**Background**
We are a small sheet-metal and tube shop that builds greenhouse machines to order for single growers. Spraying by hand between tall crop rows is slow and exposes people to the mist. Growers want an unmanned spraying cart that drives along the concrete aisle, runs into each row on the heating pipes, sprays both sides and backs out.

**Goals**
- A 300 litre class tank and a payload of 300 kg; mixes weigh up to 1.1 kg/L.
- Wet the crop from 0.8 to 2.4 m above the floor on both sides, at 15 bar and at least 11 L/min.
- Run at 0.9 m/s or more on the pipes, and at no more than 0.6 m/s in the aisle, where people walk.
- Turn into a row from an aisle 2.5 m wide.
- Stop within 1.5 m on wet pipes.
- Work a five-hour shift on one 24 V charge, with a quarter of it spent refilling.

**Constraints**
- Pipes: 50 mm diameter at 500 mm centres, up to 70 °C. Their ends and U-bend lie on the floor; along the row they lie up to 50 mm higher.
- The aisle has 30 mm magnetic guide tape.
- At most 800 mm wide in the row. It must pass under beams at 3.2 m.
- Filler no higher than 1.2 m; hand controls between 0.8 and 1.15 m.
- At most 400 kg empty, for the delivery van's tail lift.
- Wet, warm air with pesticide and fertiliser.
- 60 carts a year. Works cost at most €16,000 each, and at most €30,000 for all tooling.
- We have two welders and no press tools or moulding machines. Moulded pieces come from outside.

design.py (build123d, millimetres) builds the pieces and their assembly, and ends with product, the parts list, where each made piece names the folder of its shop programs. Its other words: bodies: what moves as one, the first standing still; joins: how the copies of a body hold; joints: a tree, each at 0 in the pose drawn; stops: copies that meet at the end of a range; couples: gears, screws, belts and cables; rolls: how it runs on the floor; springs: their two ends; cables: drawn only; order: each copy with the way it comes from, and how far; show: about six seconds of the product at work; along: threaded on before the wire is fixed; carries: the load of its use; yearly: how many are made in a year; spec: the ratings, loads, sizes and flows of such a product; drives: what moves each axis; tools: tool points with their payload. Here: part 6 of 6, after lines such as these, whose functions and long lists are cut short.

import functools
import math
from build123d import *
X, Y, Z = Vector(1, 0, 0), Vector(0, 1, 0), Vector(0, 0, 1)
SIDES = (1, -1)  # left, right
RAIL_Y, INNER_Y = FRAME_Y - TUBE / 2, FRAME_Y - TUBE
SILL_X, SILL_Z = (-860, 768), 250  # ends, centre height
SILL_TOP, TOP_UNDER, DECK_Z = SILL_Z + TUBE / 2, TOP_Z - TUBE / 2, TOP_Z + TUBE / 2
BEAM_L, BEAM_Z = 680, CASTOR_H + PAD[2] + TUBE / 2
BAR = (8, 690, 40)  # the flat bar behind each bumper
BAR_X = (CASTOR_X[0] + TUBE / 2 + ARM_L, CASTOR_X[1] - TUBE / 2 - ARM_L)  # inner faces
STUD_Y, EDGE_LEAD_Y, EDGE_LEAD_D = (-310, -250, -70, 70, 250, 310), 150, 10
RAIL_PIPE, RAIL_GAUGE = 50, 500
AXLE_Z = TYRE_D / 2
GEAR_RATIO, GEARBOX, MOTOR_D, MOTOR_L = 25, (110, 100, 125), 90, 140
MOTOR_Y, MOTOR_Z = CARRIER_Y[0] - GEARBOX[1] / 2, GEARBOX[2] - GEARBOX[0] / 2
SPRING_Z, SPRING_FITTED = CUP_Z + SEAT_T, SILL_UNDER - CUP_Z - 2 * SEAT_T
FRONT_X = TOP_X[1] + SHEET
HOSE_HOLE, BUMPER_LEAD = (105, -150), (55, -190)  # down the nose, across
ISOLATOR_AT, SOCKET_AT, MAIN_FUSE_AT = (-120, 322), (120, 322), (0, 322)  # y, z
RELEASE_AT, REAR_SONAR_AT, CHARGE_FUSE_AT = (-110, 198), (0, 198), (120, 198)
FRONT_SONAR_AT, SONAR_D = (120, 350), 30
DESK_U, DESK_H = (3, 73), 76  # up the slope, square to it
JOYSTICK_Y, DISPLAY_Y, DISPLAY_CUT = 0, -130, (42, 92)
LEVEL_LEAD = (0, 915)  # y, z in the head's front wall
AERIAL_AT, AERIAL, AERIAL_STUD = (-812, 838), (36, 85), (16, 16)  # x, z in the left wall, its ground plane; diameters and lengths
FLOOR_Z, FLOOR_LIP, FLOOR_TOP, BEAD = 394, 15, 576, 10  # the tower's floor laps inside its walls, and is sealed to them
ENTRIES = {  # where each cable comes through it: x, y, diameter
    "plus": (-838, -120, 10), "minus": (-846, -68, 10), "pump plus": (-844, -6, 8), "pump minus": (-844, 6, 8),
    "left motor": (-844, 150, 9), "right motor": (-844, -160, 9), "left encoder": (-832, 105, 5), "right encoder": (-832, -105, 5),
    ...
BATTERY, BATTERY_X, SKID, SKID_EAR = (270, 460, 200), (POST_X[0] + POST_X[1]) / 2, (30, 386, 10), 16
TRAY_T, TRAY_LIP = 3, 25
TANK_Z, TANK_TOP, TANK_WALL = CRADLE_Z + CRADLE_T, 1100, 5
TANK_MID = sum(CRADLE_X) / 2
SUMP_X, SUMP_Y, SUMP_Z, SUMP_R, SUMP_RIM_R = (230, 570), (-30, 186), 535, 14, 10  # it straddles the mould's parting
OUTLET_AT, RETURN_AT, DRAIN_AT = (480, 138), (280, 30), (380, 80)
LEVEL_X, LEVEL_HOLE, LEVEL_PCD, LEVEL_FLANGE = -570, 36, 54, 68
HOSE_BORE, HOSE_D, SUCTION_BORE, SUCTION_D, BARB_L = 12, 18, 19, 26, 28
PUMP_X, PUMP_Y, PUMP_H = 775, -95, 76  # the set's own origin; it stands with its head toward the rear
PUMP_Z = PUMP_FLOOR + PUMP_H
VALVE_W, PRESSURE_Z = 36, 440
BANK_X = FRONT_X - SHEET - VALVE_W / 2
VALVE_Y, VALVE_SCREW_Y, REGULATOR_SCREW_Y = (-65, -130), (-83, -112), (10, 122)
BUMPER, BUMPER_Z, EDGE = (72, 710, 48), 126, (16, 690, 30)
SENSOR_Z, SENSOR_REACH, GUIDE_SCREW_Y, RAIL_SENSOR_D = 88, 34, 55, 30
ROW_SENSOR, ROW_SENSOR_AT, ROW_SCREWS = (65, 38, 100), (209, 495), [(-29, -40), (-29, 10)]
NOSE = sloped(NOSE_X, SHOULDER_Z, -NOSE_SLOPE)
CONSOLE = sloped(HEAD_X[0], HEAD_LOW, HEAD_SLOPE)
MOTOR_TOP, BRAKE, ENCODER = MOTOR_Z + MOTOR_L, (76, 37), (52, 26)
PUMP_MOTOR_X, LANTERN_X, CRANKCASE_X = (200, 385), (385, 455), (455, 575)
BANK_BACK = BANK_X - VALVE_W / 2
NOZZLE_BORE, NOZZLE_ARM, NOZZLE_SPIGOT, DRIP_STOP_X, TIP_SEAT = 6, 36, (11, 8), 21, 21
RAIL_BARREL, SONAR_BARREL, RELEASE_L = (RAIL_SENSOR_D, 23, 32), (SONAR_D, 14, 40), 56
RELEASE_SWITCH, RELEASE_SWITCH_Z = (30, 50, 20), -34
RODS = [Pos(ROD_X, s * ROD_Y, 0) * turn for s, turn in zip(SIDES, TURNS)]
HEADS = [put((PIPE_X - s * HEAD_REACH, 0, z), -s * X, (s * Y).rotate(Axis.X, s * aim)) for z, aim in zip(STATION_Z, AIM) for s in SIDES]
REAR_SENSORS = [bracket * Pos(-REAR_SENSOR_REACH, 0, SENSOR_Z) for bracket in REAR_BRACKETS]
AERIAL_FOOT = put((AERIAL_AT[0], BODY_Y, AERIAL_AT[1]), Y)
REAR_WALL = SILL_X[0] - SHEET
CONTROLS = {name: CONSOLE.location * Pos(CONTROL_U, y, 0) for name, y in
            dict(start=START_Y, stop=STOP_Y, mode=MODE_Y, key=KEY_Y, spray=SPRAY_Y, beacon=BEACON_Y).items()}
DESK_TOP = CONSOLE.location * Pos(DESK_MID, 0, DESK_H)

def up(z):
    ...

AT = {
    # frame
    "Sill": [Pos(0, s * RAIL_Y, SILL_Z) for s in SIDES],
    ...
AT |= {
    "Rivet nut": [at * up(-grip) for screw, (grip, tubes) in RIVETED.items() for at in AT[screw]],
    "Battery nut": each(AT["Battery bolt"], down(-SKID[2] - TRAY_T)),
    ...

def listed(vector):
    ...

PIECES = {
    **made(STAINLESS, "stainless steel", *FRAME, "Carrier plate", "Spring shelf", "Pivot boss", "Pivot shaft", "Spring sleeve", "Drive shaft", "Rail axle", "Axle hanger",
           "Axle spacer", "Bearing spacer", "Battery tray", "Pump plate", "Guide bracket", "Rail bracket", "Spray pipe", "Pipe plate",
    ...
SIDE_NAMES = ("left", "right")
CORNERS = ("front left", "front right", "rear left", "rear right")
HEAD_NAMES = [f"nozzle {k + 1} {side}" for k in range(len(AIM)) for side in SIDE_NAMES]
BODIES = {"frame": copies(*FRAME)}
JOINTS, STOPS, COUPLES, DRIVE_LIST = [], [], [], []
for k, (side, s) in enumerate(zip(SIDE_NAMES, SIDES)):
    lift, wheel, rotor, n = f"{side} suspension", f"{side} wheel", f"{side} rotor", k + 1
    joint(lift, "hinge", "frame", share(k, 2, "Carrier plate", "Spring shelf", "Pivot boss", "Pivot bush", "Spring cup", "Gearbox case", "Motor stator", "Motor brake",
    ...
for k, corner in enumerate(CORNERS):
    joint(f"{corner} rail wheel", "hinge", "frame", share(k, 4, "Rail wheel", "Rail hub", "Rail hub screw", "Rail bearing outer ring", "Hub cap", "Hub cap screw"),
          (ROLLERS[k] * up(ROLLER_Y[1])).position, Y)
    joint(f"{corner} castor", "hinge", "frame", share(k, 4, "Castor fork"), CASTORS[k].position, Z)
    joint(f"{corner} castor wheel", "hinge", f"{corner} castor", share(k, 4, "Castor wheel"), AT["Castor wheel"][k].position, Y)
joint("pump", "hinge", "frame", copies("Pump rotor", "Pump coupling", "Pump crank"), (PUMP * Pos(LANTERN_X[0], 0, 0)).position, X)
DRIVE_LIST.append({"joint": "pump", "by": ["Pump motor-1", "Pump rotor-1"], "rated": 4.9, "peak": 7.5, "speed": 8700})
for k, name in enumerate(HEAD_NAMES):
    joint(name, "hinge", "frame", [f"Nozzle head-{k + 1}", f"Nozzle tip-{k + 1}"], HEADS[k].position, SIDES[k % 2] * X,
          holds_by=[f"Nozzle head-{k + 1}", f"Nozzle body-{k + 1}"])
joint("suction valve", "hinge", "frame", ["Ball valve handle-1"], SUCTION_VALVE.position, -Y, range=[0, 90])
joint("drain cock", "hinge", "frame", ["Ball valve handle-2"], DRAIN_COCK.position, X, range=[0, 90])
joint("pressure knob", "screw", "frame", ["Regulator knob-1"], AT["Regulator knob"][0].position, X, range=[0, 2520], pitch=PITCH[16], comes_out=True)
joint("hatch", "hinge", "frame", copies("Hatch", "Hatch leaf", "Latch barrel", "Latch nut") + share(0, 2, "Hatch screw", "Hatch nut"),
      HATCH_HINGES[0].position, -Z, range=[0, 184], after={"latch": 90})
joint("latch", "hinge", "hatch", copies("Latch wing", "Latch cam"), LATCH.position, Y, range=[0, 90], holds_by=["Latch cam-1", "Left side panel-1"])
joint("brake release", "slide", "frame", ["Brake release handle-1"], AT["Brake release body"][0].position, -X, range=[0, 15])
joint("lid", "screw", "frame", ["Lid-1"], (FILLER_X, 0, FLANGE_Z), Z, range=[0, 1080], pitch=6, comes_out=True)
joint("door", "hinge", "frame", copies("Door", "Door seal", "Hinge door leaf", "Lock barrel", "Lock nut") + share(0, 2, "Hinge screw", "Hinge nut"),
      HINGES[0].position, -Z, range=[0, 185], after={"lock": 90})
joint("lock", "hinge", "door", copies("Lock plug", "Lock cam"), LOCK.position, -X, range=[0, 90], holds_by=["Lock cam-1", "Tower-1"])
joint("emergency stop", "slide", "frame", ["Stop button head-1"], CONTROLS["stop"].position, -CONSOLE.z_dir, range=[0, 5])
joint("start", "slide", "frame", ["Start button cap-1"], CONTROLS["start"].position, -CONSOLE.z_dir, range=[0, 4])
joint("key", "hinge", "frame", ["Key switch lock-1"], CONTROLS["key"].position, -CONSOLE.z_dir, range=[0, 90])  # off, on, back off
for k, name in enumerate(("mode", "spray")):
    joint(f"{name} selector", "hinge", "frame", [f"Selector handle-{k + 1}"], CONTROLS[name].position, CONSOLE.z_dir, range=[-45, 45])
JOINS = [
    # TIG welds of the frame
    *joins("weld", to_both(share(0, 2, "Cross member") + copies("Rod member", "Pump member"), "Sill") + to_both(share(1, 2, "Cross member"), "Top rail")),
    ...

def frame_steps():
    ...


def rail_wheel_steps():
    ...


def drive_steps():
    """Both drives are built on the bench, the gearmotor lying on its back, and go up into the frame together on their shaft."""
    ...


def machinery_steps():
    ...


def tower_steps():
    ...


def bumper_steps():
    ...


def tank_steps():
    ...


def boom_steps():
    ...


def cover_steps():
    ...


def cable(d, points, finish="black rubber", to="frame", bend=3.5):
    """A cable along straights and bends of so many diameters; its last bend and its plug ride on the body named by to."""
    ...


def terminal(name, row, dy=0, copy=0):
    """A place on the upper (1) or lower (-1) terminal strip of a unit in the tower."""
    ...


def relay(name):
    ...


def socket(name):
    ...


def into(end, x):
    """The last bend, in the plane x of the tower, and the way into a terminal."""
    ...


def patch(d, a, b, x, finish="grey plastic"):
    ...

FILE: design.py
def rising(entry, low, end):
    """From the height low, up through the tower's floor to a terminal."""
    x, y, d = ENTRIES[entry]
    if end.X < x + 3.5 * d:  # the safety relay and the contactor stand out further
        return [(x, y, low), (x, y, FLOOR_Z + 26), (DOOR_LANE, y, FLOOR_Z + 2 * (x - DOOR_LANE)), *into(end, DOOR_LANE)]
    return [(x, y, low), *[(x, y, 695)] * (end.Z > 700), *into(end, x)]


def signal(lane, start, end, entry=None, to="frame"):
    """From a sensor into the right-hand duct, back along it and up the tower; start gets the lane's y and z."""
    row, level = divmod(lane, 5)
    y, z, x = 6 * row - 188.5, 491 + 5.5 * level, -720 - 5.5 * level
    low = 372 if entry else 350 + 5.5 * level
    way = [*start(y, z), (x, y, z), (x, y + 50 * bool(entry), low), *rising(entry or lane, low, end)]
    return cable(5, way[::-1], to=to)


def from_nose(*points):
    """Back under the front panel, up between pump and valves and across to the duct."""
    (_, y, z), rise = points[-1], BANK_BACK - 10
    return lambda lane_y, lane_z: [*points, (rise, y, z), (rise, y, lane_z), (rise, lane_y, lane_z)]


def from_motor(s, z, plug_y, x):
    """From a plug on the inner side of a sprung motor, along a free span to x and up to the duct."""
    return lambda lane_y, lane_z: [(0, s * plug_y, z), (0, s * (plug_y - 45), z), (x, s * (plug_y - 45), z), (x, s * (plug_y - 45), lane_z), (x, lane_y, lane_z)]


def power(d, start, y, z, drop, entry, end, to="frame", finish="black rubber"):
    """Back along the left-hand duct, down by the points of drop, and up the tower."""
    return cable(d, [*start(y, z), (drop[0][0], y, z), *drop, *rising(entry, drop[-1][2], end)][::-1], finish, to)


def from_console(name, bottom, end, x):
    start = (CONTROLS[name] * Pos(*bottom)).position
    turn = start - CONSOLE.z_dir * 23
    return cable(4, [start, turn, (x, turn.Y, 868), (x, turn.Y, 845), *into(end, x)], "grey plastic")


def from_desk(y, depth, end):
    start = (DESK_TOP * Pos(0, y, -depth)).position
    turn = start - CONSOLE.z_dir * (DESK_H - depth + 25)
    return cable(4, [start, turn, *into(end, turn.X)], "grey plastic")


def from_rear_rail(side, at):
    """From a rear rail sensor inward under the sill, and up to the tower."""
    entry, y = f"{side} rear rail", math.copysign(INNER_Y - 9, at.Y)
    return cable(5, [(at.X, at.Y, SENSOR_PLUG_Z), (at.X, at.Y, 165), (-796, y, 165), (-796, y, 283), (-760, y / 2, 283), (-760, ENTRIES[entry][1], 360), *rising(entry, 360, relay(entry))])


RED, BLACK, ORANGE = "red plastic", "black plastic", "orange plastic"
POLE_X, POLE_Z, REAR_Z = BATTERY_X - BATTERY[0] / 2 - 12, SILL_TOP + TRAY_T + 160, MAIN_FUSE_AT[1]
FUSE_X, SOCKET_X = SILL_X[0] + 32, REAR_WALL + 44
POWER_PLUG, BRAKE_PLUG, ENCODER_PLUG = ((AXLE_Z + MOTOR_TOP + dz, MOTOR_Y - reach)
                                        for dz, reach in ((-30, MOTOR_D / 2 + 16), (22, BRAKE[0] / 2 + 12), (BRAKE[1] + 14, ENCODER[0] / 2 + 14)))
LEAD_OVER, LEAD_UNDER = (NOSE.from_local_coords((*BUMPER_LEAD, w)) for w in (42, -24))
SENSOR_X, SENSOR_PLUG_Z, SONAR_PLUG = BAR_X[0] - SENSOR_REACH, SENSOR_Z + RAIL_BARREL[2] + 10, SONAR_BARREL[2] + 10
DOOR_LANE, CHARGE_X, PUMP_BOX_X = -884, -790, PUMP_X - PUMP_MOTOR_X[0] - 75
AERIAL_PLUG = (AERIAL_FOOT * up(-AERIAL_STUD[1])).position
RELEASE_PLUG = (AT["Brake release switch"][0] * Pos(0, RELEASE_SWITCH[0] / 2 - RELEASE_SWITCH[1], RELEASE_SWITCH_Z)).position

# Rails
#   25.6 V, 125 A: battery > main fuse > isolator > contactor (150 A) > fuse block. All that only the main fuse guards is 25 mm2.
#   25.6 V, 50 A: charging socket > charge fuse > the isolator's switched side, 10 mm2. The charger stands apart, so the cart carries no mains.
#   25.6 V, switched: branch fuses 40, 40 and 50 A > wheel drives and pump controller. 10 mm2.
#   24 V, 3 A of 4: the contactor's live stud > 5 A fuse > DC converter > control board, safety relay, sensors, brakes, valve and beacon.
#   5 V, 1 A: on the board.
# Loads and inputs
#   wheel motors, 25 A rated and 62 A peak: a wheel drive each, 9 mm cable; their encoders: the safety relay, 5 mm cable, which feeds them
#   and passes their signals on to the drives
#   brakes, 0.6 A each: board outputs fed through the safety relay; spray valve, 0.75 A, and beacon: board outputs
#   pump motor, 38 A: pump controller, two 16 mm2 cores in free air; wheel drives, safety relay, guide sensors and display: the board's CAN bus
#   front rail, row, flow and level sensors, joystick, selectors, start button and radio: board inputs, 4 and 5 mm cables; aerial: the radio, 3 mm coax. There is no fan.
# Safety relay: it drops the contactor and the brakes' supply
#   stop button, key switch, both bumpers, the charging plug's pilot contacts and the brake release's switch open it: the cart can't run with its brakes held off
#   the start button's second contact restarts it; held in its third position, the key lets the joystick creep off a pressed bumper
#   It takes speed and direction from both encoders. Only the distance sensor that faces the way of travel opens it, and neither does below 0.05 m/s,
#   where the bumpers suffice (12 mm to stop). So the cart starts with its operator at the console, creeps up to a row's end, and backs away from a wall.
#   With the mode selector at "hand" and the start button held, the rear sensor is muted up to 0.3 m/s, so that the operator can lead the cart backward.
#   Slow, to 38 rpm (0.5 m/s on the floor, 0.32 on the pipes): the field reaches 0.4 m past the bumper; full, with 0.2 s of delay, the cart stops in 0.25 m.
#   Fast, to 120 rpm (1 m/s), only while both rear rail sensors see a pipe: the field reaches 1.5 m; it stops in 0.8 m at a friction of 0.3, and in 1.3 m at 0.15.
#   Backing out, those sensors leave the pipes 0.84 m before the treads do, and the relay watches the ramp down to slow, which takes 0.7 m.
CABLES = [
    cable(10, [(POLE_X, 60, POLE_Z), (-680, 60, POLE_Z), (-680, 25, REAR_Z), (FUSE_X, 25, REAR_Z)], RED),
    cable(10, [(FUSE_X, -25, REAR_Z + 7), (-778, -25, REAR_Z + 7), (-778, -108, REAR_Z + 7), (SOCKET_X, -108, REAR_Z + 7)], RED),
    cable(10, rising("plus", REAR_Z + 23.5, terminal("Contactor", -1, -15)), RED),
    patch(10, terminal("Contactor", 1), terminal("Fuse block", 1, -22), -882, RED),
    cable(10, [(POLE_X, -54, POLE_Z), (-660, -54, POLE_Z), (-700, -68, 355), *rising("minus", 355, terminal("Fuse block", -1, -28))], BLACK),
    cable(7, [(SOCKET_X, 112, REAR_Z - 12), (CHARGE_X, 112, REAR_Z - 12), (CHARGE_X, 145, CHARGE_FUSE_AT[1]), (FUSE_X, 145, CHARGE_FUSE_AT[1])], RED),
    cable(7, [(FUSE_X, 95, CHARGE_FUSE_AT[1]), (CHARGE_X, 95, CHARGE_FUSE_AT[1]), (CHARGE_X, -130, REAR_Z - 12), (SOCKET_X, -130, REAR_Z - 12)], RED),
    cable(7, [(SOCKET_X, 132, REAR_Z), (-664, 132, REAR_Z), (-664, -66, REAR_Z), (-650, -66, POLE_Z), (POLE_X, -66, POLE_Z)], BLACK),
    cable(4, [(SOCKET_X, 120, REAR_Z + 14), (-790, 120, REAR_Z + 14), (-790, 96, 380), *rising("pilot", 380, relay("pilot"))], "grey plastic"),
    patch(10, terminal("Contactor", -1, 12), terminal("Fuse block", 1, -6), -890, RED),
    *[patch(6, terminal("Fuse block", -1, dy + pole), terminal(name, 1, pole, copy), x, finish)
      for name, copy, dy, x in (("Wheel drive", 1, -12, -836), ("Pump controller", 0, 6, -842), ("Wheel drive", 0, 24, -836)) for pole, finish in ((-4, RED), (4, BLACK))],
    *[patch(3, terminal("Fuse block", 1, 22 + pole), terminal("DC converter", 1, pole), x, finish) for pole, x, finish in ((-3, -818, RED), (3, -812, BLACK))],
    *[patch(3, terminal("DC converter", 1, 18 + pole), socket("supply") + Z * pole / 2, x, finish) for pole, x, finish in ((-3, -804, RED), (3, -809, BLACK))],
    patch(4, terminal("DC converter", -1), relay("supply"), -878),
    patch(4, relay("contactor"), terminal("Contactor", 1, 24), -890),

    patch(4, relay("board"), socket("safety"), -878),
    patch(4, terminal("Radio receiver", 1), socket("radio"), -806),
    patch(4, socket("pump"), terminal("Pump controller", 1, -30), -868),
    patch(4, socket("drives"), terminal("Wheel drive", 1, 28, 1), -862),
    patch(4, terminal("Wheel drive", 1, 36, 1), terminal("Wheel drive", 1, -30), -874),
    patch(4, terminal("Wheel drive", 1, 24), relay("bus"), -877),
    patch(4, relay("left drive"), terminal("Wheel drive", 1, 14), -877),
    patch(4, relay("right drive"), terminal("Wheel drive", 1, 18, 1), -893),
    cable(3, [AERIAL_PLUG, (AERIAL_PLUG.X, 170, AERIAL_PLUG.Z), *into(terminal("Radio receiver", 1, 18), AERIAL_PLUG.X)]),
    # motors and brakes
    *[cable(8, [(PUMP_BOX_X, PUMP_Y + pole, PUMP_Z + 70), (440, PUMP_Y + pole, PUMP_Z + 70), (400, PUMP_Y + pole, 515), (-712, PUMP_Y + pole, 515), (-712, pole, 355),
                *rising(entry, 355, terminal("Pump controller", -1, pole))], finish) for entry, pole, finish in (("pump plus", -6, RED), ("pump minus", 6, BLACK))],
    power(9, from_motor(1, *POWER_PLUG, -170), 187, 492.2, [(-735, 150, 355)], "left motor", terminal("Wheel drive", -1, 15), "left suspension", ORANGE),
    power(9, from_motor(-1, *POWER_PLUG, -190), 187, 501.4, [(-745, 187, 340), (-745, -160, 340)], "right motor", terminal("Wheel drive", -1, -25, 1), "right suspension", ORANGE),
    *[power(4, from_motor(s, *BRAKE_PLUG, x), 179.5, z, [(drop, 179.5, low)], f"{side} brake", socket(f"{side} brake"), f"{side} suspension")
      for side, s, x, z, drop, low in (("left", 1, -205, 496, -712, 362), ("right", -1, -215, 506, -718, 368))],
    # the Bowden cables from the release handle to both brakes
    *[cable(5, [(REAR_WALL + RELEASE_L, RELEASE_AT[0] + 4 * s, RELEASE_AT[1]), (-720, RELEASE_AT[0] + 4 * s, RELEASE_AT[1]), (-420, s * MOTOR_Y, 205), (-240, s * MOTOR_Y, 205),
                (-240, s * MOTOR_Y, AXLE_Z + MOTOR_TOP + 73), (-BRAKE[0] / 2 - 4, s * MOTOR_Y, AXLE_Z + MOTOR_TOP + 73)], BLACK, f"{side} suspension", 12)
      for side, s in zip(SIDE_NAMES, SIDES)],
    # signals
    signal(0, from_motor(1, *ENCODER_PLUG, -150), relay("left encoder"), "left encoder", "left suspension"),
    signal(5, from_motor(-1, *ENCODER_PLUG, -160), relay("right encoder"), "right encoder", "right suspension"),
    signal(9, lambda y, z: [(BANK_X - 20, sum(VALVE_Y) / 2, 488), (571, sum(VALVE_Y) / 2, 488), (571, y, z)], socket("valve")),
    signal(6, lambda y, z: [(BANK_X, -30, PRESSURE_Z + 30), (BANK_X, -30, 492), (562, 20, 492), (562, y, z)], socket("flow")),
    signal(1, from_nose((SENSOR_X - 14, -54, 73), (850, -54, 73), (850, -54, 180)), socket("front guide")),
    *[signal(lane, from_nose((SENSOR_X, s * RAIL_GAUGE / 2, SENSOR_PLUG_Z), (SENSOR_X, s * RAIL_GAUGE / 2, 170), (SENSOR_X, y, 170)), socket(f"{side} rail"))
      for side, s, lane, y in (("left", 1, 3, -34), ("right", -1, 2, -44))],
    *[signal(lane, lambda y, z, s=s: [(FRONT_X, s * ROW_SENSOR_AT[0], ROW_SENSOR_AT[1] - 25), (612, s * ROW_SENSOR_AT[0], ROW_SENSOR_AT[1] - 25), *way(y, z)], socket(f"{side} row"))
      for side, s, lane, way in (("left", 1, 7, lambda y, z: [(582, 150, z), (582, y, z)]), ("right", -1, 8, lambda y, z: [(580, y, z)]))],
    signal(4, from_nose((972, -210, BUMPER_Z + BUMPER[2]), (965, -210, 205), (880, -200, 262), LEAD_OVER, LEAD_UNDER, (790, -180, 215), (720, -24, 215)),
           relay("front edge")),
    power(5, lambda y, z: [(FRONT_X - SONAR_PLUG, *FRONT_SONAR_AT), (568, *FRONT_SONAR_AT), (568, y, z)], 179.5, 513, [(-724, 170, 374)], "front sonar",
          relay("front sonar")),
    cable(5, [(REAR_WALL + SONAR_PLUG, *REAR_SONAR_AT), (-775, *REAR_SONAR_AT), (-775, 88, 359), *rising("rear sonar", 359, relay("rear sonar"))]),
    cable(5, [(BAR_X[1] + SENSOR_REACH + 14, 66, 73), (-803, 66, 73), (-803, 66, 365), *rising("rear guide", 365, socket("rear guide"))]),
    *[from_rear_rail(side, at.position) for side, at in zip(SIDE_NAMES, REAR_SENSORS)],
    cable(4, [RELEASE_PLUG, RELEASE_PLUG + Y * 20, (-802, -25, RELEASE_PLUG.Z + 12), (-802, 8, 290), (-802, 8, 350), *rising("release", 368, relay("release"))], "grey plastic"),
    cable(5, [(BAR_X[1] - BAR[0], -EDGE_LEAD_Y, BEAM_Z), (-810, -EDGE_LEAD_Y, BEAM_Z), (-810, -EDGE_LEAD_Y, 285), (-810, 80, 285), (-810, 80, 340),
              *rising("rear edge", 365, relay("rear edge"))]),
    cable(5, [(LEVEL_X - 13, 0, TANK_TOP + 10), (-640, 0, TANK_TOP + 12), (-722, 0, TANK_TOP + 10), (-722, *LEVEL_LEAD), (-820, *LEVEL_LEAD), *into(socket("level"), -820)]),
    # console
    from_console("start", (-10, 0, -52), socket("start"), -812),
    from_console("start", (10, 0, -52), relay("start"), -890),
    from_console("stop", (-5, 0, -47), relay("stop"), -884),
    from_console("mode", (-10, 0, -45), socket("mode"), -812),
    from_console("mode", (10, 0, -45), relay("mode"), -890),
    from_console("key", (-10, 0, -45), relay("key on"), -879),
    from_console("key", (10, 0, -45), relay("key back"), -884),
    from_console("spray", (-10, 0, -45), socket("spray"), -826),
    from_console("beacon", (0, 0, -22), socket("beacon"), -832),
    from_desk(JOYSTICK_Y, 38, socket("joystick")),
    from_desk(DISPLAY_Y, 30, socket("display")),
]

product = {
    "name": "Greenhouse rail spraying cart",
    "yearly": 60,
    "pieces": PIECES,
    "bodies": BODIES,
    "joins": JOINS,
    "joints": JOINTS,
    "stops": STOPS,
    "couples": COUPLES,
    "drives": DRIVE_LIST,
    "springs": [{"copy": f"Spring-{k + 1}", "from": [f"{SIDE_NAMES[k]} suspension", listed((at * up(SPRING_Z)).position)],
                 "to": ["frame", listed((at * up(SPRING_Z + SPRING_FITTED)).position)]} for k, at in enumerate(RODS)],
    "rolls": {"along": [1, 0, 0], "wheels": [[f"{side} wheel", f"Tyre-{k + 1}"] for k, side in enumerate(SIDE_NAMES)]
              + [[f"{corner} castor wheel", f"Castor wheel-{k + 1}"] for k, corner in enumerate(CORNERS)]},
    # the rated payload: 273 L of a fertiliser mix at 1.1 kg a litre; the tank takes 307 L, and the float keeps an overfilled cart from setting off
    "tools": [{"on": "Tank-1", "at": [TANK_MID, 0, (TANK_Z + TANK_TOP) / 2], "payload_kg": 300}],
    "carries": [{"on": ["Cradle-1"], "newtons": 3000}],
    "cables": CABLES,
    "order": frame_steps() + rail_wheel_steps() + drive_steps() + machinery_steps() + tower_steps() + bumper_steps() + tank_steps() + boom_steps() + cover_steps(),
    "show": [
        {"move": {name: 25 for name in HEAD_NAMES[:8]}, "seconds": 0.6},
        {"move": {"roll": 900, "pump": 1440, **{f"{corner} rail wheel": 830 for corner in CORNERS}}, "seconds": 2, "steady": True},
        {"move": {"roll": 1000, "pump": 1800, "left suspension": 2.2, "right suspension": 2.2}, "seconds": 0.4},
        {"move": {"roll": 1100, "pump": 2160, "left suspension": 0, "right suspension": 0}, "seconds": 0.4},
        {"move": {"roll": 0, "pump": 3600, **{f"{corner} rail wheel": 0 for corner in CORNERS}, **{f"{corner} castor": -180 * s for corner, s in zip(CORNERS, 2 * SIDES)}},
         "seconds": 2.4},
    ],
    "spec": {"grams": 325000, "size": [1992, 710, 2854], "volts": 24, "watts": 750, "run_hours": 5,
             "loads": [{"in": "Spray pipe-1", "bar": 15}, {"joint": "left wheel", "newton_metres": 85}, {"joint": "right wheel", "newton_metres": 85}],
             "flows": [{"of": "spray liquid", "bar": 15, "in": [*OUTLET_AT, SUMP_Z], "out": listed((HEADS[0] * Pos(TIP_SEAT - 4, 0, 0)).position),
                        "open": {"suction valve": 0}, "shut": {"suction valve": 90}, "bore": 5},
                       {"of": "spray liquid", "bar": 0.1, "in": [*DRAIN_AT, SUMP_Z], "out": listed((AT["Drain barb"][0] * up(BARB_L)).position),
                        "open": {"drain cock": 90}, "shut": {"drain cock": 0}, "bore": 15}]},
}
